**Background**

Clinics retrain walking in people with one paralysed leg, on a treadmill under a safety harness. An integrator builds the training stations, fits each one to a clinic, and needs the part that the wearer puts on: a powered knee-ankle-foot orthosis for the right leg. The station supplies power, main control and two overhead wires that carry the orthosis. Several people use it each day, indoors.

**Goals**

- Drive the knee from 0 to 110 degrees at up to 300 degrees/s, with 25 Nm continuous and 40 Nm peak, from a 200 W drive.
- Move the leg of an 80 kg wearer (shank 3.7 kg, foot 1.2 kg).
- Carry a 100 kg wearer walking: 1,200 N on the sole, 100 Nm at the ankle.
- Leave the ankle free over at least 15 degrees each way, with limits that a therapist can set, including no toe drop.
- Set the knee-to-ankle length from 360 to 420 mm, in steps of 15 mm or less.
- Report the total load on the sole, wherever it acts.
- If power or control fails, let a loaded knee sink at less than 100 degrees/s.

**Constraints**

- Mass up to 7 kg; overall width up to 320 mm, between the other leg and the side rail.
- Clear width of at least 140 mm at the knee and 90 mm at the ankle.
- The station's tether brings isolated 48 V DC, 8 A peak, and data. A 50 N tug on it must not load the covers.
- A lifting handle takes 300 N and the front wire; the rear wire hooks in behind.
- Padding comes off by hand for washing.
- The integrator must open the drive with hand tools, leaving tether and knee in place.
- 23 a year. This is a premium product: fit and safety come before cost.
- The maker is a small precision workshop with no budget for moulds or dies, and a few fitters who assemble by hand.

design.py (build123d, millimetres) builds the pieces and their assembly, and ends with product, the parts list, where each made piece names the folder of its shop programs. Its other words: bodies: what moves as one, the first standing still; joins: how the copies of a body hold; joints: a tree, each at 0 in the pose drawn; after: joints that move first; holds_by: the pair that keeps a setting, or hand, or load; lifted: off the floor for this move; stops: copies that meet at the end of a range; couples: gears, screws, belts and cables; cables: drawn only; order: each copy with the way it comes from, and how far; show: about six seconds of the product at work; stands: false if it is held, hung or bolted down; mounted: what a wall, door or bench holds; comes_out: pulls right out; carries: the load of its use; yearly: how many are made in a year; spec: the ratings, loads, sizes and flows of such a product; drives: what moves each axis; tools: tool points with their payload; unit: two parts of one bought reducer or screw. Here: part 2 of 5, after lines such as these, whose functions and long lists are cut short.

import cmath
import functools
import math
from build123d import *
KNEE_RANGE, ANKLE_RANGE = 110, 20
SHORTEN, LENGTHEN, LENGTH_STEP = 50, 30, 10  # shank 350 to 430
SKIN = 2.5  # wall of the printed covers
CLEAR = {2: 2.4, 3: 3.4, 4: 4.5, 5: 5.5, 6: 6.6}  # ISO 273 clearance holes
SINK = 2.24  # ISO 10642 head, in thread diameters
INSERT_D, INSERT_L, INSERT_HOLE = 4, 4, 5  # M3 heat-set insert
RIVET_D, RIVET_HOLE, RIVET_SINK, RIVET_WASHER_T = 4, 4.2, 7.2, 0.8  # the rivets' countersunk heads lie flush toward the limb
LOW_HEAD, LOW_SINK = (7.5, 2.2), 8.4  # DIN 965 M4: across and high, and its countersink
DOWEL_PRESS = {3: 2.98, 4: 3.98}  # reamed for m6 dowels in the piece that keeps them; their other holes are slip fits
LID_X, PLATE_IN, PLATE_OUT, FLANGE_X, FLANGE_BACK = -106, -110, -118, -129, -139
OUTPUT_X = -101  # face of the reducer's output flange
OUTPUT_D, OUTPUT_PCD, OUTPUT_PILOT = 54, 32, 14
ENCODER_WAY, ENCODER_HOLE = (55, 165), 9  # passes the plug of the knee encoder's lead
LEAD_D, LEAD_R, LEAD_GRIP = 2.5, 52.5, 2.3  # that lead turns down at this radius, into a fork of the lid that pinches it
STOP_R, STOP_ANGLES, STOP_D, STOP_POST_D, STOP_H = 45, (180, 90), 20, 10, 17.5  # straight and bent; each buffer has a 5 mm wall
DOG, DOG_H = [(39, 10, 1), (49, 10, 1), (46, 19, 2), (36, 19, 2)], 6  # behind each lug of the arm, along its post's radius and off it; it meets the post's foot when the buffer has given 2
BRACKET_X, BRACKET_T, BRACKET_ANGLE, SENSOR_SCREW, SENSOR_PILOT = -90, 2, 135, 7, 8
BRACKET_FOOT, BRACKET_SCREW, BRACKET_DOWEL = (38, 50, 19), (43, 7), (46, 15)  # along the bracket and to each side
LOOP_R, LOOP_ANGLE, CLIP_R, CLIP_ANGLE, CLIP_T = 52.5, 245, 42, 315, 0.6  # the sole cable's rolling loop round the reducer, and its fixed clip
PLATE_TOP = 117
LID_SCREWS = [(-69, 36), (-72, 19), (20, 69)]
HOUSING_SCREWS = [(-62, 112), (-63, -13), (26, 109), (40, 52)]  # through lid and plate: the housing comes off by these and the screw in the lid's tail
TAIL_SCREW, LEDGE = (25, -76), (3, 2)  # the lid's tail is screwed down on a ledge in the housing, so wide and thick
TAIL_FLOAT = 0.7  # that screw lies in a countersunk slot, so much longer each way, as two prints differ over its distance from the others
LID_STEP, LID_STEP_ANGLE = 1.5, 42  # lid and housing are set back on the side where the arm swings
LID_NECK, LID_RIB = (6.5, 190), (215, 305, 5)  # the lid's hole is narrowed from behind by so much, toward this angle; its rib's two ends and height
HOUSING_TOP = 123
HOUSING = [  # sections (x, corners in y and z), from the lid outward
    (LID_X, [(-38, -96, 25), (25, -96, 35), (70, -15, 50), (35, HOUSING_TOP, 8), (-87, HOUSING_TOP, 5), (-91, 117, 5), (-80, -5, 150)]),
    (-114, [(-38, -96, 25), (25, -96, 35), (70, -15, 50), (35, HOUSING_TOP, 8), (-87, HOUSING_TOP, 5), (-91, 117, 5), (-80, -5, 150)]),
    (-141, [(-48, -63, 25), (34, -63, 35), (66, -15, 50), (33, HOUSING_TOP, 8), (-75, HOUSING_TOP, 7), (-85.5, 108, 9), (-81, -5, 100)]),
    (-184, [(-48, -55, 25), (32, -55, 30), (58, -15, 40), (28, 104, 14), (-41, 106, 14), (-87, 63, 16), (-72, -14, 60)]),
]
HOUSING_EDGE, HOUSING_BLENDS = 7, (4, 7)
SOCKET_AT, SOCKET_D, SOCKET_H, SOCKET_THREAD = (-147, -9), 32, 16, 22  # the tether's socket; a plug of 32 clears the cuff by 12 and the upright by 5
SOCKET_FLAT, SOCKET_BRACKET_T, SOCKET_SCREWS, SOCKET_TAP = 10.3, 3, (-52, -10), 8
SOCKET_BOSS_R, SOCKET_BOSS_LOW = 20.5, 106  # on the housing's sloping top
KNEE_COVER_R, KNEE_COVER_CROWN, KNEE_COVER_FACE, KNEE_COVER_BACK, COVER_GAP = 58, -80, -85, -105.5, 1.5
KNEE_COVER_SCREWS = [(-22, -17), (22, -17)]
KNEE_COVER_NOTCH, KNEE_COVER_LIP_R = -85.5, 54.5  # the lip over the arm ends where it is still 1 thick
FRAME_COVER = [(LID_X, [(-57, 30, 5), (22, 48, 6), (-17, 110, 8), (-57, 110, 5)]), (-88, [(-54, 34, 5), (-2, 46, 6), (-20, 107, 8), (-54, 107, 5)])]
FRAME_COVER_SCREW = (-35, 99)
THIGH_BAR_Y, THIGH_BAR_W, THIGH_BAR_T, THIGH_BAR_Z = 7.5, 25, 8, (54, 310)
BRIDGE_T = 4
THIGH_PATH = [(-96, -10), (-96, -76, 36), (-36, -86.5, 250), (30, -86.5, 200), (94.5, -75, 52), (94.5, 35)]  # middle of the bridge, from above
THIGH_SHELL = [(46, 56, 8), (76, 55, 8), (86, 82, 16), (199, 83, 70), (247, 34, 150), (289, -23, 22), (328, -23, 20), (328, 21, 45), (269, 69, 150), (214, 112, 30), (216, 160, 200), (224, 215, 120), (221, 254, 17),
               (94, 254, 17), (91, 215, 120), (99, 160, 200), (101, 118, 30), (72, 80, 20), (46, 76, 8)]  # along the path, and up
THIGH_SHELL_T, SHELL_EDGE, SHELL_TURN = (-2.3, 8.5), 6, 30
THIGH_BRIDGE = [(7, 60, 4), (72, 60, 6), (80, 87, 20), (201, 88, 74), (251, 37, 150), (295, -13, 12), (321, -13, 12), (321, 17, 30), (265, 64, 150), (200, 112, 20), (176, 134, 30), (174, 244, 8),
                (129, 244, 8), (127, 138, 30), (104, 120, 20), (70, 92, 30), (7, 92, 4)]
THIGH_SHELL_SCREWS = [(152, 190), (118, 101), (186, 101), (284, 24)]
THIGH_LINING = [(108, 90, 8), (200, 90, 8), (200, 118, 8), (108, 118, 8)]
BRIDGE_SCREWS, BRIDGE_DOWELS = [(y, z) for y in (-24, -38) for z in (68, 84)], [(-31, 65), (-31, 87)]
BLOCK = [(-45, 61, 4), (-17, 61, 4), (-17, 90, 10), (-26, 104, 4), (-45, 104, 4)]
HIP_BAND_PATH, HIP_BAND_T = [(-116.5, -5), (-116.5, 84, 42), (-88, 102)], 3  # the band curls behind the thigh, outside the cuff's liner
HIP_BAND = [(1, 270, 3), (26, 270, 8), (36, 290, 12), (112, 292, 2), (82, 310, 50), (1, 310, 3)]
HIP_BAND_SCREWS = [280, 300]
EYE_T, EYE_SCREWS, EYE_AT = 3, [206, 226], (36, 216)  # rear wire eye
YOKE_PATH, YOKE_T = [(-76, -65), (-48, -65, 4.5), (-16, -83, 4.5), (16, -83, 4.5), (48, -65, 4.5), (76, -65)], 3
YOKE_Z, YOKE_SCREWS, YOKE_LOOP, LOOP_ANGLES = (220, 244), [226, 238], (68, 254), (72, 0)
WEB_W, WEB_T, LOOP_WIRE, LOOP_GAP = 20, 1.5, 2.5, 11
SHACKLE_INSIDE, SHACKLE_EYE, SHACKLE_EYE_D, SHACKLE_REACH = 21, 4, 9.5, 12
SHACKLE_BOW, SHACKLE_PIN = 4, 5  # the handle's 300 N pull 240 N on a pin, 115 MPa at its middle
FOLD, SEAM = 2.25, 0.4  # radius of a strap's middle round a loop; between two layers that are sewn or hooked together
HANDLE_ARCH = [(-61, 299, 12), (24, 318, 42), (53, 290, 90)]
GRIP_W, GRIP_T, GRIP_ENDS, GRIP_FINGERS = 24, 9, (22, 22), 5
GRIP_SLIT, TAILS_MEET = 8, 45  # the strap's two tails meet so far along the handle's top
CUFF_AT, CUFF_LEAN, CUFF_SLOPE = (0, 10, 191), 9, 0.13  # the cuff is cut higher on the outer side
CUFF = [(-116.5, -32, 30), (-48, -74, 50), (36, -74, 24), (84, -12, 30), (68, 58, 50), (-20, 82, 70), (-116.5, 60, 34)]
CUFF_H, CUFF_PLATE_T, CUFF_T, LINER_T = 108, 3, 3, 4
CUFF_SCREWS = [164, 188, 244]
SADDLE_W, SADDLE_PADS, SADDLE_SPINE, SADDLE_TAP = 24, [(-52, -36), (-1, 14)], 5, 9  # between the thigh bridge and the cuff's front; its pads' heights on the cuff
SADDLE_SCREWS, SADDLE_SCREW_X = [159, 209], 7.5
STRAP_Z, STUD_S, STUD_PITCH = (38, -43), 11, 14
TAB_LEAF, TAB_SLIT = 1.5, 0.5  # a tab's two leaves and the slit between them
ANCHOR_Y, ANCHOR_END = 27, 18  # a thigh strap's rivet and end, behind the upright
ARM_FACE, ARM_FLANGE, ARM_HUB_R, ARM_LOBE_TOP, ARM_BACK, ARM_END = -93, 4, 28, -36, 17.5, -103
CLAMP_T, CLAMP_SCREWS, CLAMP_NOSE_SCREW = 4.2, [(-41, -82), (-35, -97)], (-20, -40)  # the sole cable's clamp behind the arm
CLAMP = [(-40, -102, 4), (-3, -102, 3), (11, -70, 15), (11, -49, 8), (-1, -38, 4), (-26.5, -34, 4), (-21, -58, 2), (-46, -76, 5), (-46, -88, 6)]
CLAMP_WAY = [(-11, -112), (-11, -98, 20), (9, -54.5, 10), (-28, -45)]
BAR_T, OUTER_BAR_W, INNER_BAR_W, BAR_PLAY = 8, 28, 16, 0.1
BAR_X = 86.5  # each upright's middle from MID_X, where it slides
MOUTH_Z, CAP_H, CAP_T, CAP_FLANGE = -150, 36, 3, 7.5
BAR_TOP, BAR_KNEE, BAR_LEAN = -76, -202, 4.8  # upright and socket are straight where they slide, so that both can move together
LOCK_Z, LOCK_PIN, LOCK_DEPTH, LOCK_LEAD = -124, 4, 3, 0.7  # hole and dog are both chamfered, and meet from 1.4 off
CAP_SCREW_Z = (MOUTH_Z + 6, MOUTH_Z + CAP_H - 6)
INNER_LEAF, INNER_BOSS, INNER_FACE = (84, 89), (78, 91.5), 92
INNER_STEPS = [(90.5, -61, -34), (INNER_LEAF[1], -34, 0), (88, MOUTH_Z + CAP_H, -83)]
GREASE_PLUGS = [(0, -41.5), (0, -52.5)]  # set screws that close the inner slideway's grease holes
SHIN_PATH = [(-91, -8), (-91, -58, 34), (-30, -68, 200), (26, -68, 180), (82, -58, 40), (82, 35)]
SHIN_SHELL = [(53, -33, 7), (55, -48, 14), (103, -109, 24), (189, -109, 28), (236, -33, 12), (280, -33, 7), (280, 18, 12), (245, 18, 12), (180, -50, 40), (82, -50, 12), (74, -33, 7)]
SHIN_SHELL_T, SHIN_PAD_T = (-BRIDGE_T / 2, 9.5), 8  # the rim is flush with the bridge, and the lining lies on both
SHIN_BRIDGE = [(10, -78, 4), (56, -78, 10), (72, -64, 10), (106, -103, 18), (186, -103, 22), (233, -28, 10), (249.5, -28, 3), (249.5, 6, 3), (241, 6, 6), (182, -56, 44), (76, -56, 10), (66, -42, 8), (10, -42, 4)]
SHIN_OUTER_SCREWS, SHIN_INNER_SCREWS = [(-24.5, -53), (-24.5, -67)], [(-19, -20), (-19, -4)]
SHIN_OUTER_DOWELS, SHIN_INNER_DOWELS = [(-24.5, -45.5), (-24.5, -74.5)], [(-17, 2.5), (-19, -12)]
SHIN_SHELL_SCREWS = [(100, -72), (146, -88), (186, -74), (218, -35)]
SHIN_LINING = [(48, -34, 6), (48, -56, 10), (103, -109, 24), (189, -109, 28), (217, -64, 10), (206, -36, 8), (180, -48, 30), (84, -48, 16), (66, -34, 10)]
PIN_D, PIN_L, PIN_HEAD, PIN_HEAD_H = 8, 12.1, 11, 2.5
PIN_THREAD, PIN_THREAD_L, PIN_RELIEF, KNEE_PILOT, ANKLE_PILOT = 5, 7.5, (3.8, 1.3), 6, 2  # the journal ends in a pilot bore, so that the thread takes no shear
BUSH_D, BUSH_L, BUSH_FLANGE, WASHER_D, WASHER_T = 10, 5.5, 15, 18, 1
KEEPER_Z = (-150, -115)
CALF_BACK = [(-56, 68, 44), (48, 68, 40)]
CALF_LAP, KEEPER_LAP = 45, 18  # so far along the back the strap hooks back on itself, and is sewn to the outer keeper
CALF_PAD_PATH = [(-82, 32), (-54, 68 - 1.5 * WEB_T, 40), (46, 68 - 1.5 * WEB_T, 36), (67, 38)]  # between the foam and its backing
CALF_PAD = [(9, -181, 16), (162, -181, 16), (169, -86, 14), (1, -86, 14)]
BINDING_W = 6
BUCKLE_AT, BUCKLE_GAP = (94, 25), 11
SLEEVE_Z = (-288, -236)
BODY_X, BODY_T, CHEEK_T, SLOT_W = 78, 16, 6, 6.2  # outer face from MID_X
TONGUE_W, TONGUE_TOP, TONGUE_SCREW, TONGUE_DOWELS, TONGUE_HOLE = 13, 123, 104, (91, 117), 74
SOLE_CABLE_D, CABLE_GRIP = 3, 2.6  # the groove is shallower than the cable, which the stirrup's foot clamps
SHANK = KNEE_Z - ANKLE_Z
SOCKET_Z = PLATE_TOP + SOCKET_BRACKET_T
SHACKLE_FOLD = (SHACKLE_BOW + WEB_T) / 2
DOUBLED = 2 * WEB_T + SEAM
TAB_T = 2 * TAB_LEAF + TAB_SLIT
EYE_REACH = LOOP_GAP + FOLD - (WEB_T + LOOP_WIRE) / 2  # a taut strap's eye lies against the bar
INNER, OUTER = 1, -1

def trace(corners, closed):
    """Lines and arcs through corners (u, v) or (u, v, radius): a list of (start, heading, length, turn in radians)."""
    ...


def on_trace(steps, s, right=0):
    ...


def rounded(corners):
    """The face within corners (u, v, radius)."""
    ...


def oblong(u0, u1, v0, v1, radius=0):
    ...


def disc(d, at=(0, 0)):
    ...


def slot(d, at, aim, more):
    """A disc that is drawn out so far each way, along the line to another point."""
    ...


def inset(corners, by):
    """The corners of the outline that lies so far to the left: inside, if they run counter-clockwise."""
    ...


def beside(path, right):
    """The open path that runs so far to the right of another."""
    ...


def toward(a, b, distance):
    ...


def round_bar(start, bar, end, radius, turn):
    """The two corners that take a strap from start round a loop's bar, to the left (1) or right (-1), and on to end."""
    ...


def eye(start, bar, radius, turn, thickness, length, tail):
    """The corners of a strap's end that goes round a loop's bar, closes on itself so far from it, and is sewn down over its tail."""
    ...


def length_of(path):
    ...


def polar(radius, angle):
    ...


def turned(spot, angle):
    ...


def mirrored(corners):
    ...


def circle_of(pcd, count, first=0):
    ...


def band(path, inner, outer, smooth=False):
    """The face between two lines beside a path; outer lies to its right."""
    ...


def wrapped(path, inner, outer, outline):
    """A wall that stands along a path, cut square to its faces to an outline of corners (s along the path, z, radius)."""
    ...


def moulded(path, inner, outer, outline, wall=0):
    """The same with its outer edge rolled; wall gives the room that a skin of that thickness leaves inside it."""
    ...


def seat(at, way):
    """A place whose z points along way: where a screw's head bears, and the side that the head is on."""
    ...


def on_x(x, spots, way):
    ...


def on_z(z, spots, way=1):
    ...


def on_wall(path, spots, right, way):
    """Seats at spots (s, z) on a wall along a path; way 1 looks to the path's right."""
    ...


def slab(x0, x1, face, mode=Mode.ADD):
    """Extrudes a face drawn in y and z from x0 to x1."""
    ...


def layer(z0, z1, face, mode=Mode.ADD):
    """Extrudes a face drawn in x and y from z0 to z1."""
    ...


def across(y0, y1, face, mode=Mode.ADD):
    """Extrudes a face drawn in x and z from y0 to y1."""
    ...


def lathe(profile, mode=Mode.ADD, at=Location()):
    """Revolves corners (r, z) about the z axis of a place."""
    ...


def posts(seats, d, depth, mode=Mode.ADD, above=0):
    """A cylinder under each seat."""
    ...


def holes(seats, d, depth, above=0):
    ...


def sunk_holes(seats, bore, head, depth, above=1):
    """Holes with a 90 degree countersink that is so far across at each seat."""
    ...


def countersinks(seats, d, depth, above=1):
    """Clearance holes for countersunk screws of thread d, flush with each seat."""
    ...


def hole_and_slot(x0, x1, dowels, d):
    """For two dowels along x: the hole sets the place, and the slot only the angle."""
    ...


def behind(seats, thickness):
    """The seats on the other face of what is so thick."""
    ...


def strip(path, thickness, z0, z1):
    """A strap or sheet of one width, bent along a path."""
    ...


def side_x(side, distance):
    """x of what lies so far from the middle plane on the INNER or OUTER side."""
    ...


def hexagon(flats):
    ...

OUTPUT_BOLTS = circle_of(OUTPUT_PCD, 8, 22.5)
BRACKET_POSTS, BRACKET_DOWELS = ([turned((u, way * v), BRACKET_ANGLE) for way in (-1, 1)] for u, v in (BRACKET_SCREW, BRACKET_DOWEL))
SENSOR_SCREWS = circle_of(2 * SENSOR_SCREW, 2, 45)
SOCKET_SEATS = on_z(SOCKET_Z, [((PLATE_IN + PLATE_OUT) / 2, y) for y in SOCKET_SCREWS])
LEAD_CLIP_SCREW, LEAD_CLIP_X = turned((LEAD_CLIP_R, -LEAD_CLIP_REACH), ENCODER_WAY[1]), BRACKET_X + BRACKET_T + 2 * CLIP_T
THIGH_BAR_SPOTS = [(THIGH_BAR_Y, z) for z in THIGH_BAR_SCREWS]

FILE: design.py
def make_bracket_block():
    """Two dowels run through it from the drive plate to the encoder's bracket, and put the sensor on the knee axis."""
    near, far, half = BRACKET_FOOT
    with BuildPart() as block:
        slab(PLATE_IN, BRACKET_X, Rot(0, 0, BRACKET_ANGLE) * oblong(near, far, -half, half, 3))
        holes(on_x(BRACKET_X, BRACKET_POSTS, 1), CLEAR[3], BRACKET_X - PLATE_IN)
        holes(on_x(BRACKET_X, BRACKET_DOWELS, 1), DOWEL_PRESS[3], BRACKET_X - PLATE_IN)
    return block.part


def make_encoder_bracket():
    """The encoder's lead is clipped along its straight edge."""
    near, far, half = BRACKET_FOOT
    edge = [(*turned((along, -LEAD_D / 2 - CLIP_T - 0.35), ENCODER_WAY[1] - BRACKET_ANGLE), 4) for along in (41, 16)]
    outline = [(-10, -11, 9), (14, -11, 10), (28, -9, 10), (near, -half, 3), (far, -half, 3), (far, half, 3), *edge, (6, 11, 6), (-10, 11, 9)]
    with BuildPart() as bracket:
        slab(BRACKET_X, BRACKET_X + BRACKET_T, Rot(0, 0, BRACKET_ANGLE) * rounded(outline))
        holes(on_x(BRACKET_X, [LEAD_CLIP_SCREW], -1), 3, BRACKET_T)
        holes(on_x(BRACKET_X, BRACKET_DOWELS, -1), 3, BRACKET_T)
        holes(on_x(BRACKET_X, BRACKET_POSTS, -1), CLEAR[3], BRACKET_T)
        holes(on_x(BRACKET_X, SENSOR_SCREWS, -1), 2, BRACKET_T)
        holes(on_x(BRACKET_X, [(0, 0)], -1), SENSOR_PILOT, BRACKET_T)  # H7 for the encoder's nose
    return bracket.part


def make_knee_encoder():
    with BuildPart() as encoder:
        slab(0, 2, disc(19))
        slab(-BRACKET_T, 0, disc(SENSOR_PILOT - 0.04))
        holes(on_x(2, SENSOR_SCREWS, 1), 2.2, 2)
    return encoder.part


def make_tether_socket():
    """Panel socket with its collar on z = 0."""
    with BuildPart() as socket:
        lathe([(0, -13), (SOCKET_THREAD / 2, -13), (SOCKET_THREAD / 2, 0), (SOCKET_D / 2, 0), (SOCKET_D / 2 - 0.5, SOCKET_H, 1), (10, SOCKET_H), (10, 6), (0, 6)])
        posts(on_z(13, circle_of(12, 8)), 1.6, 7)
        layer(6, SOCKET_H - 1, oblong(8.5, 11, -1, 1))  # key
        layer(-13, 0, oblong(SOCKET_FLAT, SOCKET_D, -SOCKET_D, SOCKET_D), Mode.SUBTRACT)
    return socket.part


def make_socket_bracket():
    """Carries the tether's socket on the drive plate's top edge, so that the housing takes no pull and comes off without it; the flat stops the socket turning."""
    (x, y), r, front, back, upright = SOCKET_AT, SOCKET_D / 2 + 0.5, SOCKET_SCREWS[0] - 4.5, SOCKET_SCREWS[1] + 4.5, PLATE_OUT - THIGH_BAR_T - 0.5
    with BuildPart() as bracket:
        layer(PLATE_TOP, SOCKET_Z, rounded([(PLATE_IN + 1, front, 2), (PLATE_IN + 1, back, 2), (upright, back, 0.5), (upright, y + r, 2), (x - r, y + r, 16), (x - r, y - r, 16), (x + 8, y - r, 6), (PLATE_OUT - 3, front, 2)]))
        layer(PLATE_TOP, SOCKET_Z, Pos(x, y) * (disc(SOCKET_THREAD + 0.4) & oblong(-SOCKET_D, SOCKET_FLAT + 0.2, -SOCKET_D, SOCKET_D)), Mode.SUBTRACT)
        countersinks(SOCKET_SEATS, 3, SOCKET_BRACKET_T)
    return bracket.part


def make_socket_nut():
    with BuildPart() as nut:
        layer(0, 4, hexagon(26))
        holes(on_z(4, [(0, 0)]), SOCKET_THREAD, 4)
    return nut.part


def part_way(a, b, share):
    """The section (x, corners) so far from one toward another."""
    return a[0] + (b[0] - a[0]) * share, [tuple(p + (q - p) * share for p, q in zip(u, v)) for u, v in zip(a[1], b[1])]


def rolled_loft(sections, edge, wall=0, blends=()):
    """A body through sections (x, corners) whose far edge is rolled and whose creases are blended so far to each side; wall gives the room inside it."""
    floor = part_way(sections[-1], sections[-2], wall / abs(sections[-1][0] - sections[-2][0]))
    runs = [[sections[0]]]
    for before, crease, after, reach in zip(sections, sections[1:], sections[2:], blends):
        start, end = (part_way(crease, other, reach / abs(other[0] - crease[0])) for other in (before, after))
        runs[-1].append(start)
        runs += [[part_way(part_way(start, crease, k / 4), part_way(crease, end, k / 4), k / 4) for k in range(5)], [end]]
    runs[-1].append(floor)
    lofts = [Solid.make_loft([Plane.YZ.offset(x) * rounded(inset(corners, wall)).outer_wire() for x, corners in run], ruled=len(run) == 2) for run in runs]
    body = (Part() + lofts).solid()
    return body.fillet(edge - wall, min(body.faces(), key=lambda face: abs(face.center().X - floor[0])).edges())


THIGH_BAR_SLOT = (THIGH_BAR_Y - THIGH_BAR_W / 2 - 0.4, THIGH_BAR_Y + THIGH_BAR_W / 2 + 0.4)
SOCKET_SLOT = SOCKET_D / 2 + 0.4


def lid_field(beyond=0):
    """The half of the lid that the arm and its cable clamp swing over, 2.3 off it."""
    return Rot(0, 0, LID_STEP_ANGLE) * oblong(-150, 150, -150, beyond)


def socket_boss(wall):
    """The level seat round the socket, or the room inside it."""
    (x, y), r = SOCKET_AT, SOCKET_BOSS_R - wall
    return Solid.extrude(Pos(0, 0, SOCKET_BOSS_LOW) * rounded([(x - r, y - r, r), (x + r, y - r), (x + r, y + r), (x - r, y + r, r)]), (0, 0, HOUSING_TOP - wall - SOCKET_BOSS_LOW))


def make_drive_housing():
    body, (wide, thick), (y, z) = rolled_loft(HOUSING, HOUSING_EDGE, 0, HOUSING_BLENDS), LEDGE, TAIL_SCREW
    with BuildPart() as housing:
        add([body, socket_boss(0)])
        add([rolled_loft(HOUSING, HOUSING_EDGE, SKIN, HOUSING_BLENDS), socket_boss(SKIN)], mode=Mode.SUBTRACT)
        slab(PLATE_IN - thick, PLATE_IN, (rounded(inset(HOUSING[0][1], 1.8)) - rounded(inset(HOUSING[0][1], SKIN + wide))) & lid_field())
        add(body & Solid.extrude(Plane.YZ.offset(PLATE_IN) * oblong(y - 4.5, y + 4.5, z - 30, z + 4.5, 4.5), (-8, 0, 0)))
        holes(on_x(PLATE_IN, [TAIL_SCREW], 1), INSERT_D, INSERT_HOLE + 1.5)
        slab(LID_X - LID_STEP, LID_X, lid_field(), Mode.SUBTRACT)
        under_skin = rolled_loft(HOUSING, HOUSING_EDGE, 1.8, HOUSING_BLENDS)
        for y, z in HOUSING_SCREWS:  # bosses, each on a rib that ends within the nearest wall
            add(under_skin & Solid.extrude(Plane.YZ.offset(PLATE_OUT) * oblong(y - math.copysign(4, y), y + math.copysign(32, y), z - 4, z + 4, 4), (-8, 0, 0)))
        holes(on_x(PLATE_OUT, HOUSING_SCREWS, 1), INSERT_D, INSERT_HOLE + 1)
        layer(HOUSING_TOP - SKIN - 1, HOUSING_TOP, Pos(*SOCKET_AT) * oblong(-SOCKET_SLOT, 4 * SOCKET_SLOT, -SOCKET_SLOT, SOCKET_SLOT, SOCKET_SLOT), Mode.SUBTRACT)
        slab(PLATE_OUT - THIGH_BAR_T - 0.4, LID_X, oblong(*THIGH_BAR_SLOT, HOUSING_TOP - 4, HOUSING_TOP + 1), Mode.SUBTRACT)
    return housing.part


TAIL_SEATS = on_x(LID_X - LID_STEP, [TAIL_SCREW], 1)


def make_housing_lid():
    outline, hole, (first, last, rib) = rounded(inset(HOUSING[0][1], SKIN + 0.4)), 2 * (KNEE_COVER_R + COVER_GAP), LID_RIB
    with BuildPart() as lid:
        slab(LID_X - SKIN, LID_X, outline)
        slab(PLATE_IN, LID_X, outline & (lid_field(SKIN) + disc(hole + 2 * SKIN)))
        slab(PLATE_IN - rib, PLATE_IN, (disc(hole + 2 * SKIN + 1) - disc(hole + 1)) & rounded([(0, 0), polar(120, first), polar(120, last)]))
        slab(PLATE_OUT + 0.4, LID_X, oblong(THIGH_BAR_SLOT[0] + 0.3, THIGH_BAR_SLOT[1] - 0.3, HOUSING_TOP - 4, HOUSING_TOP))  # closes the upright's slot
        tongue = (SOCKET_AT[1] - SOCKET_SLOT + 0.3, THIGH_BAR_SLOT[0])  # closes the socket's slot
        slab(LID_X - SKIN, LID_X, oblong(tongue[0], tongue[1] + 1, HOUSING_TOP - 4, HOUSING_TOP))
        layer(HOUSING_TOP - SKIN, HOUSING_TOP, oblong(SOCKET_AT[0] + 8, LID_X, *tongue) + oblong(PLATE_OUT + 0.4, LID_X, tongue[0], tongue[1] + 1) - disc(2 * SOCKET_SLOT, SOCKET_AT))
        posts(on_x(LID_X, LID_SCREWS + HOUSING_SCREWS, 1), 8, LID_X - PLATE_IN)
        slab(LID_X - LID_STEP, LID_X, lid_field() + disc(hole), Mode.SUBTRACT)
        fork = oblong(LEAD_R - 2, hole, -4, 4, 1) - oblong(0, LEAD_R + LEAD_GRIP / 2, -LEAD_GRIP / 2, LEAD_GRIP / 2, LEAD_GRIP / 2)
        slab(PLATE_IN, LID_X, (disc(hole) & disc(hole, polar(*LID_NECK))) - Rot(0, 0, ENCODER_WAY[1]) * fork, Mode.SUBTRACT)
        slab(PLATE_IN, LID_X, rounded(inset(BLOCK, -0.5)), Mode.SUBTRACT)
        slab(PLATE_IN, LID_X - SKIN, disc(7, THIGH_BAR_SPOTS[0]), Mode.SUBTRACT)  # room for the tip of the upright's lowest screw
        countersinks(on_x(LID_X, LID_SCREWS + HOUSING_SCREWS, 1), 3, 5)
        mouth, way = (slot(d, TAIL_SCREW, HOUSING_SCREWS[0], TAIL_FLOAT) for d in (SINK * 3, CLEAR[3]))
        extrude(Plane.YZ.offset(LID_X - LID_STEP) * mouth, amount=(CLEAR[3] - SINK * 3) / 2, taper=45, mode=Mode.SUBTRACT)
        slab(PLATE_IN, LID_X, way, Mode.SUBTRACT)
    return lid.part


BLOCK_FACE = THIGH_PATH[0][0] - BRIDGE_T / 2


def make_frame_cover():
    """The fairing over the thigh bridge's root, between the thigh shell and the round cover."""
    low, high = FRAME_COVER[0][0], FRAME_COVER[1][0]
    with BuildPart() as cover:
        add(rolled_loft(FRAME_COVER, 3))
        holes(on_x(high, [(0, 0)], 1), 2 * (KNEE_COVER_R + 0.8), high - low)
        slab(low, BLOCK_FACE + 0.001, rounded(inset(BLOCK, -0.4)), Mode.SUBTRACT)
        slab(low, high - 1.6, oblong(-70, -17, 58.5, 94, 2), Mode.SUBTRACT)
        slab(low, high, oblong(-70, -47.5, 54.5, 115, 2), Mode.SUBTRACT)
        countersinks(on_x(high - 3, [FRAME_COVER_SCREW], 1), 3, 10, 4)
    return cover.part


def domed_cap(radius, crown, face, back, edge, wall=0):
    """A round cover about the x axis, or the room under its wall."""
    r, sag = radius - wall, crown - face
    sphere = (radius**2 + sag**2) / (2 * sag) - wall
    rise = lambda at: crown - wall - sphere + math.sqrt(sphere**2 - at**2)
    rim = [Edge.make_three_point_arc((rise(0), 0), (rise(r / 2), r / 2), (rise(r), r)), *Wire.make_polygon([(rise(r), r), (back, r), (back, 0), (rise(0), 0)], close=False).edges()]
    section = Face(Wire(rim))
    return Solid.revolve(section.fillet_2d(edge - wall, [section.vertices().sort_by_distance((face, radius))[0]]), 360, Axis.X)


def make_knee_cover():
    """Turns with the shank; the output arm leaves through its notch."""
    notch = oblong(-60, ARM_BACK + 1, -70, ARM_LOBE_TOP + 0.6)
    with BuildPart() as cover:
        add(domed_cap(KNEE_COVER_R, KNEE_COVER_CROWN, KNEE_COVER_FACE, KNEE_COVER_BACK, 5))
        add(domed_cap(KNEE_COVER_R, KNEE_COVER_CROWN, KNEE_COVER_FACE, KNEE_COVER_BACK - 1, 5, 2), mode=Mode.SUBTRACT)
        posts(on_x(KNEE_COVER_CROWN - 2, KNEE_COVER_SCREWS, 1), 9.5, KNEE_COVER_CROWN - 2 - ARM_FACE)
        slab(KNEE_COVER_BACK, KNEE_COVER_NOTCH, notch, Mode.SUBTRACT)
        slab(KNEE_COVER_NOTCH, KNEE_COVER_CROWN, notch - disc(2 * KNEE_COVER_LIP_R), Mode.SUBTRACT)
        slab(KNEE_COVER_BACK, KNEE_COVER_CROWN, rounded([(-60, -70), (-14, -70), (-40, -31, 6), (-60, -31)]) & oblong(-60, 0, -70, ARM_LOBE_TOP + 0.6), Mode.SUBTRACT)
        holes(on_x(ARM_FACE + 5, KNEE_COVER_SCREWS, 1), CLEAR[3], 5)
        holes(on_x(ARM_FACE + 5, KNEE_COVER_SCREWS, 1), 6, 0, 12)
    return cover.part


# ================================================================ thigh
THIGH_BAR_OUT = PLATE_OUT - THIGH_BAR_T
THIGH_BRIDGE_OUT = THIGH_PATH[-1][0] + BRIDGE_T / 2
YOKE_LOOPS = [(way * YOKE_LOOP[0], YOKE_LOOP[1]) for way in (-1, 1)]
YOKE_SEATS = [seat((0, YOKE_PATH[2][1] + YOKE_T / 2, z), (0, 1, 0)) for z in YOKE_SCREWS]
CUFF_PLACE = Pos(*CUFF_AT) * Rot(-CUFF_LEAN, 0, 0)
CUFF_SEATS = on_x(PLATE_OUT + CUFF_PLATE_T, [(THIGH_BAR_Y, z) for z in CUFF_SCREWS], 1)
BRIDGE_BACK = THIGH_PATH[2][1] + BRIDGE_T / 2
SADDLE_SEATS = [seat((0, BRIDGE_BACK - BRIDGE_T, z), (0, -1, 0)) for z in SADDLE_SCREWS]
CUFF_FRONT_SEATS = [CUFF_PLACE * seat((way * SADDLE_SCREW_X, CUFF[1][1] + CUFF_PLATE_T / 2, sum(pad) / 2), (0, 1, 0)) for pad in SADDLE_PADS for way in (-1, 1)]
HIP_BAND_SEATS = on_x(PLATE_OUT + HIP_BAND_T, [(THIGH_BAR_Y, z) for z in HIP_BAND_SCREWS], 1)
EYE_SEATS = on_x(THIGH_BAR_OUT - EYE_T, [(THIGH_BAR_Y, z) for z in EYE_SCREWS], -1)


def make_thigh_upright():
    with BuildPart() as bar:
        slab(THIGH_BAR_OUT, PLATE_OUT, oblong(THIGH_BAR_Y - THIGH_BAR_W / 2, THIGH_BAR_Y + THIGH_BAR_W / 2, *THIGH_BAR_Z, 6))
        holes(on_x(PLATE_OUT, THIGH_BAR_SPOTS, 1), CLEAR[5], THIGH_BAR_T)
        holes(on_x(PLATE_OUT, [(THIGH_BAR_Y, z) for z in CUFF_SCREWS + HIP_BAND_SCREWS + EYE_SCREWS], 1), 4, THIGH_BAR_T)
    return bar.part


def make_bridge_block():
    with BuildPart() as block:
        slab(PLATE_IN, BLOCK_FACE, rounded(BLOCK))
        holes(on_x(BLOCK_FACE, BRIDGE_SCREWS, 1), CLEAR[5], BLOCK_FACE - PLATE_IN)
        holes(on_x(BLOCK_FACE, BRIDGE_DOWELS, 1), DOWEL_PRESS[4], BLOCK_FACE - PLATE_IN)
        holes(on_x(BLOCK_FACE, [FRAME_COVER_SCREW], 1), 3, BLOCK_FACE - PLATE_IN)
    return block.part


def make_thigh_bridge():
    """Carries the inner knee pivot round the front of the thigh; two dowels, in a hole and a slot, put it on the reducer's axis."""
    with BuildPart() as bridge:
        add(wrapped(THIGH_PATH, -BRIDGE_T / 2, BRIDGE_T / 2, THIGH_BRIDGE))
        holes(on_x(BLOCK_FACE, BRIDGE_SCREWS, -1), CLEAR[5], BRIDGE_T)
        holes(on_x(THIGH_BRIDGE_OUT, [(0, 0)], 1), BUSH_D, BRIDGE_T)  # H7 for the bush
        hole_and_slot(BLOCK_FACE, BLOCK_FACE + BRIDGE_T, BRIDGE_DOWELS, 4)
        holes(YOKE_SEATS, 4, YOKE_T + BRIDGE_T)
        countersinks(SADDLE_SEATS, 4, BRIDGE_T)
        countersinks(on_wall(THIGH_PATH, THIGH_SHELL_SCREWS, -BRIDGE_T / 2, -1), 3, BRIDGE_T + 1)
    return bridge.part


SADDLE_KEY_WAY = on_wall(THIGH_PATH, THIGH_SHELL_SCREWS[:1], -BRIDGE_T / 2, 1)


def make_cuff_saddle():
    """Ties the cuff's front to the thigh bridge. With the upright at its side the cuff is held at both ends of its straps, which then only pull along it."""
    a, b, c, d = (Vector(0, *CUFF_AT[1:]) + Vector(0, *turned((CUFF[1][1] - CUFF_PLATE_T / 2, z), -CUFF_LEAN)) for pad in SADDLE_PADS for z in pad)
    spine = BRIDGE_BACK + SADDLE_SPINE
    with BuildPart() as saddle:
        slab(-SADDLE_W / 2, SADDLE_W / 2, rounded([(BRIDGE_BACK, a.Z, 1), (a.Y, a.Z, 1), (b.Y, b.Z, 1), (spine, b.Z, 6.5), (spine, c.Z, 6.5), (c.Y, c.Z, 1), (d.Y, d.Z, 1), (BRIDGE_BACK, d.Z, 1)]))
        holes(SADDLE_SEATS, 4, BRIDGE_T + SADDLE_TAP)
        holes(CUFF_FRONT_SEATS, 4, CUFF_PLATE_T + SADDLE_TAP)
        holes(SADDLE_KEY_WAY, 8, 25)  # for the shell's screw
    return saddle.part


def shell_skin(path, faces, outline):
    """A shell with a rolled edge, hollow from behind."""
    add(moulded(path, *faces, outline))
    add(moulded(path, faces[0] - 2, faces[1], outline, SKIN), mode=Mode.SUBTRACT)


def shell_bosses(path, spots, outer):
    """Bosses with inserts that stand on the bridge."""
    seats = on_wall(path, spots, BRIDGE_T / 2, -1)
    posts(seats, 9, outer - BRIDGE_T / 2 - 1.2)
    holes(seats, INSERT_D, INSERT_HOLE)


def relief(path, outer, x0, x1, outline):
    """Takes a shell's rim away where it would catch on the frame as the shell slides on from the front; the outline is drawn in y and z."""
    rim = Solid.extrude(Pos(0, 0, -150) * band(path, -8, outer), (0, 0, 300))
    add(rim & Solid.extrude(Plane.YZ.offset(x0) * rounded(outline), (x1 - x0, 0, 0)), mode=Mode.SUBTRACT)


def make_thigh_shell():
    """Turned about z as it stands in the printer."""
    with BuildPart() as shell:
        shell_skin(THIGH_PATH, THIGH_SHELL_T, THIGH_SHELL)
        relief(THIGH_PATH, 3.3, 60, 110, [(-75, 78), (-8, -13.5), (30, -13.5), (30, 99), (-75, 99)])
        relief(THIGH_PATH, 2.4, -110, -46, [(-40, 59.5), (-40, 126), (-92, 126), (-92, 87), (-82, 87), (-80.5, 78), (-73, 59.5)])
        shell_bosses(THIGH_PATH, THIGH_SHELL_SCREWS, THIGH_SHELL_T[1])
        holes(on_x(THIGH_BRIDGE_OUT, [(0, 0)], -1), PIN_HEAD + 0.5, 10)
    return Part([Rot(0, 0, SHELL_TURN) * shell.solid()])


def make_thigh_lining():
    with BuildPart() as lining:
        add(wrapped(THIGH_PATH, -BRIDGE_T / 2 - LINER_T, -BRIDGE_T / 2, THIGH_LINING))
    return lining.part


def make_hip_band():
    """The curved band behind the handle."""
    with BuildPart() as hip:
        add(wrapped(HIP_BAND_PATH, -HIP_BAND_T / 2, HIP_BAND_T / 2, HIP_BAND))
        holes(HIP_BAND_SEATS, CLEAR[4], HIP_BAND_T)
    return hip.part


def make_wire_eye():
    """The rear lifting wire hooks in here."""
    y, (low, high) = THIGH_BAR_Y, EYE_SCREWS
    with BuildPart() as eye:
        slab(THIGH_BAR_OUT - EYE_T, THIGH_BAR_OUT, rounded([(y - 8, low - 8, 5), (y + 10, low - 8, 10), (EYE_AT[0] + 10, EYE_AT[1] - 8, 9), (EYE_AT[0] + 10, EYE_AT[1] + 8, 9), (y + 10, high + 8, 10), (y - 8, high + 8, 5)]))
        holes(EYE_SEATS, CLEAR[4], EYE_T)
        holes(on_x(THIGH_BAR_OUT, [EYE_AT], 1), 9, EYE_T)
    return eye.part

def make_handle_yoke():
    """Holds the handle's shackles."""
    total, z, (bottom, top) = length_of(YOKE_PATH), YOKE_LOOP[1], YOKE_Z
    left = [(23, top, 6), (17, z + 6.5, 5), (1.5, z + 6.5, 6.5), (1.5, z - 7, 5), (22, bottom + 12, 6), (66, bottom, 6)]
    with BuildPart() as yoke:
        add(wrapped(YOKE_PATH, -YOKE_T / 2, YOKE_T / 2, left + [(total - s, v, r) for s, v, r in left[::-1]]))
        holes(YOKE_SEATS, CLEAR[4], YOKE_T)
        holes([seat((x, YOKE_PATH[0][1] + YOKE_T / 2, z), (0, 1, 0)) for x, z in YOKE_LOOPS], SHACKLE_PIN + 0.3, YOKE_T)
    return yoke.part


HANDLE_BARS = [(x + polar(SHACKLE_REACH, angle)[0], z + polar(SHACKLE_REACH, angle)[1]) for (x, z), angle in zip(YOKE_LOOPS, LOOP_ANGLES)]
HANDLE_EYES = [eye(HANDLE_ARCH[end], HANDLE_BARS[end], SHACKLE_FOLD, turn, WEB_T, 9, 1)[:-1] for end, turn in ((0, 1), (-1, -1))]
HANDLE_LINE = [HANDLE_EYES[0][0], *HANDLE_ARCH, HANDLE_EYES[1][0]]
HANDLE_TAILS = beside(HANDLE_LINE, WEB_T + SEAM)[1:-1]
HANDLE_PATH = [toward(*HANDLE_TAILS[:2], TAILS_MEET - 1), HANDLE_TAILS[0], *HANDLE_EYES[0][::-1], *HANDLE_ARCH, *HANDLE_EYES[1], *HANDLE_TAILS[:0:-1], toward(*HANDLE_TAILS[:2], TAILS_MEET + 1)]


def make_handle_strap():
    """Doubled from eye to eye: each tail is box-stitched under the strap over 65 or more."""
    with BuildPart() as strap:
        strip(HANDLE_PATH, WEB_T, -WEB_W / 2, WEB_W / 2)
    return strap.part


def make_handle_grip():
    """Finger ridges underneath; the strap is sewn first, and tucked in through the slit on top."""
    steps, first, last = trace(HANDLE_LINE, False), GRIP_ENDS[0], length_of(HANDLE_LINE) - GRIP_ENDS[1]
    pitch = (last - first - 30) / GRIP_FINGERS
    spot = lambda s, t: Vector(on_trace(steps, s, t))
    with BuildPart() as grip:
        back = Edge.make_spline([spot(first + (last - first) * k / 16, -GRIP_T / 2 - 0.5) for k in range(17)])
        stations = [first, first + 8] + [first + 15 + pitch * k / 2 for k in range(2 * GRIP_FINGERS + 1)] + [last - 8, last]
        depths = [GRIP_T / 2, GRIP_T - 1] + [GRIP_T + (3 if k % 2 == 0 else -1) for k in range(2 * GRIP_FINGERS + 1)] + [GRIP_T - 1, GRIP_T / 2]
        belly = Edge.make_spline([spot(s, t) for s, t in zip(stations, depths)])
        layer(-GRIP_W / 2, GRIP_W / 2, Face(Wire([back, belly, Edge.make_line(back @ 0, belly @ 0), Edge.make_line(back @ 1, belly @ 1)])))
        fillet([edge for edge in grip.edges() if edge.length > 50], 2.2)
        layer(-WEB_W / 2 - 0.3, WEB_W / 2 + 0.3, band(HANDLE_LINE, -WEB_T / 2 - 0.1, DOUBLED - WEB_T / 2 + 0.1), Mode.SUBTRACT)
        layer(-GRIP_SLIT / 2, GRIP_SLIT / 2, band(HANDLE_LINE, -GRIP_T, 0), Mode.SUBTRACT)
    return grip.part


FACET = [toward(CUFF[2], CUFF[3], 13), toward(CUFF[3], CUFF[2], 19)]  # the flat that carries the tabs
BAND_END = toward(CUFF[6], CUFF[5], 34)  # the bands' free ends lap over the plate's tail
CUFF_PLATE_PATH = [toward(CUFF[6], CUFF[5], 54), CUFF[6], *CUFF[:4], toward(CUFF[3], CUFF[4], 24)]
LINER_PATH = beside([toward(CUFF[6], CUFF[5], 60), CUFF[6], *CUFF[:5], toward(CUFF[4], CUFF[5], 37)], -(CUFF_PLATE_T + LINER_T) / 2)
CUFF_PATH = beside([toward(CUFF[2], CUFF[1], 20), *CUFF[2:6], BAND_END], (CUFF_PLATE_T + CUFF_T) / 2)
CUFF_FACE = CUFF_PLATE_T / 2 + CUFF_T
TAB_BAR_S, TAB_BAR_T = STUD_S + STUD_PITCH + 12, WEB_T / 2 + FOLD  # the loop's front bar, along the flat and off the cuff


def facet_point(s, t):
    return on_trace(trace(FACET, False), s, t)


def on_facet(s, t, z):
    """A place on the cuff's flat: x along the strap, z off the cuff."""
    first, spot, off = Vector(facet_point(0, 0)), Vector(facet_point(s, t)), Vector(facet_point(0, 1))
    along = Vector(facet_point(1, 0)) - first
    return Plane(origin=spot + Vector(0, 0, z - CUFF_SLOPE * facet_point(s, CUFF_FACE)[0]), x_dir=along - Vector(0, 0, CUFF_SLOPE * along.X), z_dir=off - first).location


def sloping(path, low, high, radius):
    """The outline of a band round the cuff that falls toward the inner side."""
    steps, total = trace(path, False), length_of(path)
    count = round(total / 22)
    stations = [0.5 + (total - 1) * k / count for k in range(count + 1)]
    edge = lambda z: [(s, z - CUFF_SLOPE * on_trace(steps, s)[0], radius if s in (stations[0], stations[-1]) else 60) for s in stations]
    return edge(low) + edge(high)[::-1]


TAB_PLACES = [on_facet(STUD_S, CUFF_FACE, z) for z in STRAP_Z]
ANCHOR_X = CUFF[0][0] - CUFF_PLATE_T / 2 - WEB_T
ANCHOR_SEATS = on_x(ANCHOR_X, [(ANCHOR_Y, z - CUFF_SLOPE * ANCHOR_X) for z in (0, *STRAP_Z)], -1)  # on the strap, then on the plate
STUD_SEATS = [place * Pos(k * STUD_PITCH, 0, TAB_T) for place in TAB_PLACES for k in (0, 1)]
STUD_HEADS, ANCHOR_HEADS = behind(STUD_SEATS, TAB_T + CUFF_FACE + CUFF_PLATE_T / 2), behind(ANCHOR_SEATS[1:], WEB_T + CUFF_PLATE_T)
CUFF_SCREW_HEADS = [CUFF_PLACE.inverse() * place for place in CUFF_SEATS + CUFF_FRONT_SEATS]


def make_cuff_plate():
    """Every screw and rivet in it is countersunk, flush with its inside."""
    with BuildPart() as plate:
        add(wrapped(CUFF_PLATE_PATH, -CUFF_PLATE_T / 2, CUFF_PLATE_T / 2, sloping(CUFF_PLATE_PATH, -CUFF_H / 2 - 2, CUFF_H / 2 + 2, 10)))
        sunk_holes(CUFF_SCREW_HEADS, CLEAR[4], LOW_SINK, CUFF_PLATE_T + 1)
        sunk_holes(STUD_HEADS + ANCHOR_HEADS, RIVET_HOLE, RIVET_SINK, CUFF_PLATE_T + 1)
    return plate.part


def make_cuff_liner():
    """Unbroken: it goes in last, over the heads."""
    with BuildPart() as liner:
        add(wrapped(LINER_PATH, -LINER_T / 2, LINER_T / 2, sloping(LINER_PATH, -CUFF_H / 2 - 7, CUFF_H / 2 + 6, 6)))
    return liner.part


def make_cuff_band(heights, studs):
    """One of the two elastic bands that wrap the back of the thigh under the straps."""
    with BuildPart() as cuff:
        add(wrapped(CUFF_PATH, -CUFF_T / 2, CUFF_T / 2, sloping(CUFF_PATH, *heights, 4)))
        holes(studs, RIVET_HOLE, TAB_T + CUFF_T)
    return cuff.part


def make_upper_cuff_band():
    return make_cuff_band((0.3, CUFF_H / 2), STUD_SEATS[:2])


def make_lower_cuff_band():
    return make_cuff_band((-CUFF_H / 2, -0.3), STUD_SEATS[2:])


def thigh_strap_path():
    lying = CUFF_FACE + WEB_T / 2
    *under, edge = beside([FACET[0], *CUFF[3:6], toward(BAND_END, CUFF[6], 1)], lying)
    under += [(*edge, 8), *beside([BAND_END, CUFF[6], (CUFF[0][0], ANCHOR_END)], (CUFF_PLATE_T + WEB_T) / 2)[1:]]
    over = beside([FACET[0], CUFF[3], CUFF[4], toward(CUFF[4], CUFF[5], 35)], lying + WEB_T + SEAM)
    lean = CUFF_SLOPE * (facet_point(WEB_W / 2, 0)[0] - facet_point(0, 0)[0])  # the loop leans with the strap's fall, so the eye meets one end of its bar first
    return [*over[:0:-1], *round_bar(over[1], facet_point(TAB_BAR_S + EYE_REACH - lean, lying + FOLD), under[1], FOLD, -1), *under[1:]]


THIGH_STRAP_PATH = thigh_strap_path()


def thigh_band(path, thickness):
    strip(path, thickness, -40, 40)
    across(-120, 120, rounded([(x, way * WEB_W / 2 - CUFF_SLOPE * x) for x, way in ((-130, -1), (130, -1), (130, 1), (-130, 1))]), Mode.INTERSECT)


def make_thigh_strap():
    """Riveted to the plate on the outer side; it goes round the thigh, through the loop, and hooks back on itself."""
    with BuildPart() as strap:
        thigh_band(THIGH_STRAP_PATH, WEB_T)
        holes(ANCHOR_SEATS[:1], RIVET_HOLE, WEB_T)
    return strap.part


def make_thigh_hook_tape():
    """Sewn under the strap's tail; like the other hook tapes it is drawn as pressed into the strap's pile."""
    with BuildPart() as tape:
        thigh_band(beside([toward(CUFF[3], CUFF[4], 16), CUFF[4], toward(CUFF[4], CUFF[5], 34)], CUFF_FACE + WEB_T + SEAM / 2), SEAM)
    return tape.part


def make_strap_tab():
    """Lies on z = 0 with its studs along x. Its two leaves spring apart to take the loop into their eye, and both studs go through both."""
    bar, outside, inside, slit_top = TAB_BAR_S - STUD_S, TAB_BAR_T, TAB_BAR_T - TAB_LEAF, TAB_LEAF + TAB_SLIT
    centre, neck, throat = (bar, TAB_BAR_T), (bar - 6.5, TAB_T, 2), (bar - 5, slit_top, 6)
    with BuildPart() as tab:
        layer(0, TAB_T, rounded([(-10, -WEB_W / 2, 9), (bar, -WEB_W / 2), (bar, WEB_W / 2), (-10, WEB_W / 2, 9)]))
        across(-WEB_W / 2, WEB_W / 2, rounded([(STUD_PITCH, 0), *round_bar((0, 0), centre, neck, outside, 1), neck, (STUD_PITCH, TAB_T)]))
        across(-WEB_W, WEB_W, rounded([(-11, TAB_LEAF), *round_bar((0, TAB_LEAF), centre, throat, inside, 1), throat, (-11, slit_top)]), Mode.SUBTRACT)
        holes(on_z(TAB_T, [(0, 0), (STUD_PITCH, 0)]), RIVET_HOLE, TAB_T)
    return tab.part


# ================================================================ shank
def bar_width(side):
    return INNER_BAR_W if side == INNER else OUTER_BAR_W


def channel_half(side):
    return (bar_width(side) + BAR_PLAY) / 2


def cap_seats(side):
    return on_x(side_x(side, BAR_X - BAR_T / 2 - BAR_PLAY - CAP_T), [(way * (bar_width(side) / 2 + 4), z) for way in (-1, 1) for z in CAP_SCREW_Z], -side)


def keeper_seat(side):
    return seat((side_x(side, BAR_X), bar_width(side) / 2 + CAP_FLANGE, sum(CAP_SCREW_Z) / 2), (0, 1, 0))


def lock_seat(side):
    """The end of the lock screw, with its dog point in the upright."""
    return seat((side_x(side, BAR_X + BAR_T / 2 + 9), 0, LOCK_Z), (side, 0, 0))


def socket_features(side, flange):
    """The channel that an upright slides in, with the threads for its cap and its lock screw."""
    floor, mouth, half = side_x(side, BAR_X + BAR_T / 2), side_x(side, BAR_X - BAR_T / 2 - BAR_PLAY), channel_half(side)
    slab(floor, mouth, rounded([(-half, MOUTH_Z - 1), (half, MOUTH_Z - 1), (half, BAR_TOP + SHORTEN, 3.5), (-half, BAR_TOP + SHORTEN, 3.5)]), Mode.SUBTRACT)
    holes(cap_seats(side), 3, CAP_T + flange)
    holes([lock_seat(side)], 6, 9)
    holes([keeper_seat(side)], 3, CAP_FLANGE)


def socket_walls(side, wall):
    """The outline of the channel's walls, which widen at the mouth for the cap."""
    half, wide, step = bar_width(side) / 2 + wall, bar_width(side) / 2 + CAP_FLANGE, MOUTH_Z + CAP_H
    right = [(wide, MOUTH_Z, 2), (wide, step, 2), (half, step + 8, 7), (half, BAR_TOP + SHORTEN + 3, 5)]
    return rounded(right + [(-y, z, r) for y, z, r in right[::-1]])


OUTPUT_SEATS = on_x(OUTPUT_X + ARM_FLANGE, OUTPUT_BOLTS, 1)
ARM_MOUTH = side_x(OUTER, BAR_X - BAR_T / 2 - BAR_PLAY)
SOCKET_MOUTH = side_x(INNER, BAR_X - BAR_T / 2 - BAR_PLAY)
GREASE_SEATS = on_x(INNER_STEPS[0][0], GREASE_PLUGS, 1)


def make_output_arm():
    """Hub on the reducer's flange, a lug for each knee stop, lobe for the shin bridge, and the outer socket. The lugs' faces meet the buffers square to their radius, and the dogs behind them the posts' feet."""
    hub, lug, wide, mouth = ARM_HUB_R, -STOP_D / 2, OUTER_BAR_W / 2 + CAP_FLANGE, CAP_SCREW_Z[1]
    rear = [turned((along, lug), STOP_ANGLES[1] - KNEE_RANGE) for along in (STOP_R + 7, STOP_R - 11.5)]
    with BuildPart() as arm:
        slab(OUTPUT_X, ARM_FACE, rounded([(ARM_BACK, mouth), (ARM_BACK, -38, 7), (39, -34.5, 5), (*rear[0], 2), (hub, rear[1][1], 6.5), (hub, hub, hub), (-hub, hub, hub), (-hub, lug, 6.5),
                                          (-STOP_R - 8, lug, 2), (-41, -34, 6.5), (-48, -44, 6), (-47, -88, 6), (-40, ARM_END, 3), (-wide, ARM_END, 6.5), (-wide, mouth)]))
        slab(OUTPUT_X, ARM_MOUTH, socket_walls(OUTER, ARM_BACK - OUTER_BAR_W / 2))
        slab(OUTPUT_X - DOG_H, OUTPUT_X, Rot(0, 0, STOP_ANGLES[0]) * rounded(DOG))
        slab(OUTPUT_X - DOG_H, OUTPUT_X, Rot(0, 0, STOP_ANGLES[1] - KNEE_RANGE + 180) * rounded(mirrored(DOG)))
        slab(OUTPUT_X - 3, OUTPUT_X, disc(OUTPUT_PILOT - 0.02))
        slab(OUTPUT_X - 3, OUTPUT_X, disc(14, (0, LOCK_Z)))
        socket_features(OUTER, ARM_MOUTH - OUTPUT_X)
        holes(OUTPUT_SEATS, CLEAR[6], ARM_FLANGE)
        holes(OUTPUT_SEATS, 10.5, 0, ARM_FACE - OUTPUT_X)
        holes(on_x(ARM_FACE, SHIN_OUTER_SCREWS, 1), 5, ARM_FACE - OUTPUT_X)
        holes(on_x(ARM_FACE, SHIN_OUTER_DOWELS, 1), DOWEL_PRESS[3], ARM_FACE - OUTPUT_X)
        holes(on_x(ARM_FACE, KNEE_COVER_SCREWS + [CLAMP_NOSE_SCREW], 1), 3, ARM_FACE - OUTPUT_X)
        holes(on_x(ARM_FACE, CLAMP_SCREWS, 1), CLEAR[3], ARM_FACE - OUTPUT_X)
        holes(on_x(ARM_FACE, [(0, 0)], 1), 6.1, 2)  # for the encoder's magnet
    return arm.part


CLAMP_NOSE_SEATS = on_x(OUTPUT_X - CLAMP_T, [CLAMP_NOSE_SCREW], -1)


def make_cable_clamp():
    """Grips the sole cable on the arm's back, and turns it into the rolling loop round the reducer."""
    with BuildPart() as clamp:
        slab(OUTPUT_X - CLAMP_T, OUTPUT_X, rounded(CLAMP))
        slab(OUTPUT_X - CABLE_GRIP, OUTPUT_X, band(CLAMP_WAY, -2, 2), Mode.SUBTRACT)
        holes(on_x(OUTPUT_X, CLAMP_SCREWS, 1), INSERT_D, CLAMP_T)
        holes(on_x(OUTPUT_X, SHIN_OUTER_SCREWS[1:], 1), 6, 1.5)  # for the tip of the shin bridge's screw
        countersinks(CLAMP_NOSE_SEATS, 3, CLAMP_T)
    return clamp.part


def make_inner_socket():
    """The black block under the inner knee: hinge leaf and socket in one."""
    half = INNER_BAR_W / 2 + 2.5
    with BuildPart() as socket:
        slab(SOCKET_MOUTH, INNER_FACE, socket_walls(INNER, 2.5))
        for x, low, high in INNER_STEPS:
            slab(x, INNER_FACE, oblong(-20, 20, low, high), Mode.SUBTRACT)
        slab(*INNER_LEAF, rounded([(-half, -40), (half, -40), (half, half, half), (-25, half - 4, 6), (-25, -27, 4), (-half, -27, 6.5)]))
        slab(*INNER_BOSS, disc(16))
        socket_features(INNER, INNER_FACE - SOCKET_MOUTH)
        holes(on_x(INNER_BOSS[1], [(0, 0)], 1), PIN_D, KNEE_PILOT)  # H7 for the pivot pin
        holes(on_x(INNER_BOSS[1], [(0, 0)], 1), PIN_THREAD, INNER_BOSS[1] - INNER_BOSS[0])
        holes(on_x(INNER_LEAF[1], SHIN_INNER_SCREWS, 1), 5, INNER_LEAF[1] - INNER_LEAF[0])
        holes(on_x(INNER_LEAF[1], SHIN_INNER_DOWELS, 1), DOWEL_PRESS[3], INNER_LEAF[1] - INNER_LEAF[0])
        holes(GREASE_SEATS, 3, BAR_T)
    return socket.part


def make_socket_cap(side):
    face, half = side_x(side, BAR_X - BAR_T / 2 - BAR_PLAY), bar_width(side) / 2 + CAP_FLANGE
    with BuildPart() as cap:
        slab(face, face - side * CAP_T, oblong(-half, half, MOUTH_Z, MOUTH_Z + CAP_H, 2))
        countersinks(cap_seats(side), 3, CAP_T)
    return cap.part


def make_outer_socket_cap():
    return make_socket_cap(OUTER)


def make_inner_socket_cap():
    return make_socket_cap(INNER)


def make_pivot_pin():
    """Slotted shoulder pin of the inner knee and both ankles, hardened and ground; its head bears on z = 0."""
    r, crest, end, (neck, relief) = PIN_D / 2 - 0.008, PIN_THREAD / 2, -PIN_L - PIN_THREAD_L, PIN_RELIEF
    with BuildPart() as pin:
        lathe([(0, end), (crest - 0.5, end), (crest, end + 0.5), (crest, -PIN_L - relief), (neck / 2, -PIN_L - relief), (neck / 2, -PIN_L), (r - 0.3, -PIN_L), (r, 0.3 - PIN_L), (r, 0),
               (PIN_HEAD / 2, 0), (PIN_HEAD / 2, PIN_HEAD_H - 0.5), (PIN_HEAD / 2 - 0.5, PIN_HEAD_H), (0, PIN_HEAD_H)])
        layer(PIN_HEAD_H - 1.3, PIN_HEAD_H, oblong(-PIN_HEAD, PIN_HEAD, -0.75, 0.75), Mode.SUBTRACT)
    return pin.part


SHIN_OUTER_SEATS = on_x(ARM_FACE + BRIDGE_T, SHIN_OUTER_SCREWS, 1)
SHIN_INNER_SEATS = on_x(INNER_LEAF[0] - BRIDGE_T, SHIN_INNER_SCREWS, -1)
SHIN_DOWEL_SEATS = on_x(ARM_FACE + BRIDGE_T, SHIN_OUTER_DOWELS, 1) + on_x(INNER_LEAF[0] - BRIDGE_T, SHIN_INNER_DOWELS, -1)


def make_shin_bridge():
    """Two dowels at each end, in a hole and a slot, keep the inner pivot on the knee axis, and the sockets parallel."""
    with BuildPart() as bridge:
        add(wrapped(SHIN_PATH, -BRIDGE_T / 2, BRIDGE_T / 2, SHIN_BRIDGE))
        holes(SHIN_OUTER_SEATS + SHIN_INNER_SEATS, CLEAR[5], BRIDGE_T)
        hole_and_slot(ARM_FACE, ARM_FACE + BRIDGE_T, SHIN_OUTER_DOWELS, 3)
        hole_and_slot(INNER_LEAF[0] - BRIDGE_T, INNER_LEAF[0], SHIN_INNER_DOWELS, 3)
        countersinks(on_wall(SHIN_PATH, SHIN_SHELL_SCREWS, -BRIDGE_T / 2, -1), 3, BRIDGE_T + 1)
    return bridge.part


def make_shin_shell():
    with BuildPart() as shell:
        shell_skin(SHIN_PATH, SHIN_SHELL_T, SHIN_SHELL)
        relief(SHIN_PATH, 2.4, -110, -50, [(-30, -90), (-30, -41.5), (-70, -41.5), (-70, -90)])
        relief(SHIN_PATH, 2.4, 55, 100, [(-64, -98), (0, -98), (0, -10), (-29, -10), (-64, -62)])
        slab(70, INNER_LEAF[1] + 0.3, oblong(-26, 30, -40, 11.5, 2), Mode.SUBTRACT)  # round the hinge leaf
        slab(70, 100, oblong(-9.5, 40, -9.5, 9.5, 9.5), Mode.SUBTRACT)
        shell_bosses(SHIN_PATH, SHIN_SHELL_SCREWS, SHIN_SHELL_T[1])
    return shell.part


def make_shin_lining():
    with BuildPart() as lining:
        add(wrapped(SHIN_PATH, SHIN_SHELL_T[0] - SHIN_PAD_T, SHIN_SHELL_T[0], SHIN_LINING[::-1]))
    return lining.part


def keeper_path(side):
    """Once round a socket's mouth, then backward. The outer one is box-stitched along the calf strap over 70; the inner one goes round the buckle and back, and is box-stitched to itself over 55."""
    near, half, r = side_x(side, BAR_X - BAR_T / 2 - BAR_PLAY - CAP_T - WEB_T / 2), bar_width(side) / 2 + CAP_FLANGE + WEB_T / 2, FOLD
    far = INNER_FACE + WEB_T / 2 if side == INNER else OUTPUT_X - 5 - WEB_T / 2
    lap = [(far - side * (WEB_T / 2 + SEAM), half), (near, half, r), (near, -half, r), (far, -half, r)]
    if side == OUTER:
        x, y, bend = CALF_BACK[0]
        return [*lap, (far, half + 6, 8), (x - 0.5, y + WEB_T, bend + WEB_T), (x + KEEPER_LAP, y + WEB_T)]
    over = WEB_T + SEAM
    neck = (far + over, BUCKLE_AT[1] - 11, 8)
    return [*lap, (far, half + 1.5, 8), *round_bar((far, half + 1.5), BUCKLE_AT, neck, r, -1), neck, (neck[0], -half - over, r + over), (near - over, -half - over, r + over), (near - over, 3 - half)]


OUTER_KEEPER_PATH, INNER_KEEPER_PATH = keeper_path(OUTER), keeper_path(INNER)
CALF_EYE = eye(CALF_BACK[-1], (BUCKLE_AT[0], BUCKLE_AT[1] + BUCKLE_GAP), FOLD, 1, WEB_T, 12, 24)[:-1]
CALF_TAIL = beside([toward(CALF_BACK[1], CALF_BACK[0], CALF_LAP), CALF_BACK[1], CALF_EYE[0]], -WEB_T - SEAM)[1::-1]
CALF_STRAP_PATH = [*beside([toward(*OUTER_KEEPER_PATH[-3:-1], 8), *OUTER_KEEPER_PATH[-2:]], WEB_T)[:2], CALF_BACK[1], *CALF_EYE, *CALF_TAIL]


def make_keeper(side, path):
    with BuildPart() as keeper:
        strip(path, WEB_T, *KEEPER_Z)
        holes([lock_seat(side)], 9, 6, 6)  # for the key
        holes([keeper_seat(side)], CLEAR[3], 0, WEB_T)
    return keeper.part


def make_outer_keeper():
    return make_keeper(OUTER, OUTER_KEEPER_PATH)


def make_inner_keeper():
    return make_keeper(INNER, INNER_KEEPER_PATH)


def make_calf_strap():
    with BuildPart() as strap:
        strip(CALF_STRAP_PATH, WEB_T, *KEEPER_Z)
    return strap.part


def make_calf_hook_tape():
    with BuildPart() as tape:
        strip(beside([toward(CALF_BACK[1], CALF_BACK[0], CALF_LAP - 1), CALF_BACK[1], toward(CALF_BACK[1], CALF_EYE[0], 36)], -(WEB_T + SEAM) / 2), SEAM, *KEEPER_Z)
    return tape.part


def make_calf_pad():
    with BuildPart() as pad:
        add(wrapped(CALF_PAD_PATH, 0, LINER_T, inset(CALF_PAD, BINDING_W)))
    return pad.part


def make_pad_backing():
    """The cloth that the calf pad is sewn on; it stands out all round as the pad's hem."""
    with BuildPart() as backing:
        add(wrapped(CALF_PAD_PATH, -WEB_T, 0, CALF_PAD))
    return backing.part


def bar_middle(z):
    """How far an upright's middle lies from MID_X at a height."""
    return BAR_X - max(BAR_KNEE - z, 0) * math.tan(math.radians(BAR_LEAN))


def bar_side(side, end, grow=0):
    """An upright seen from the front."""
    faces = [[(side_x(side, bar_middle(z) + way * (BAR_T / 2 + grow)), z, r) for z, r in ((BAR_TOP, 0), (BAR_KNEE, 40), (end, 0))] for way in (1, -1)]
    return rounded(faces[0] + faces[1][::-1])


def tongue_screw_seat(side):
    return seat((side_x(side, BODY_X + 4), 0, TONGUE_SCREW - SHANK), (side, 0, 0))


SLEEVE_SCREW = (9, SLEEVE_Z[1] - 18)
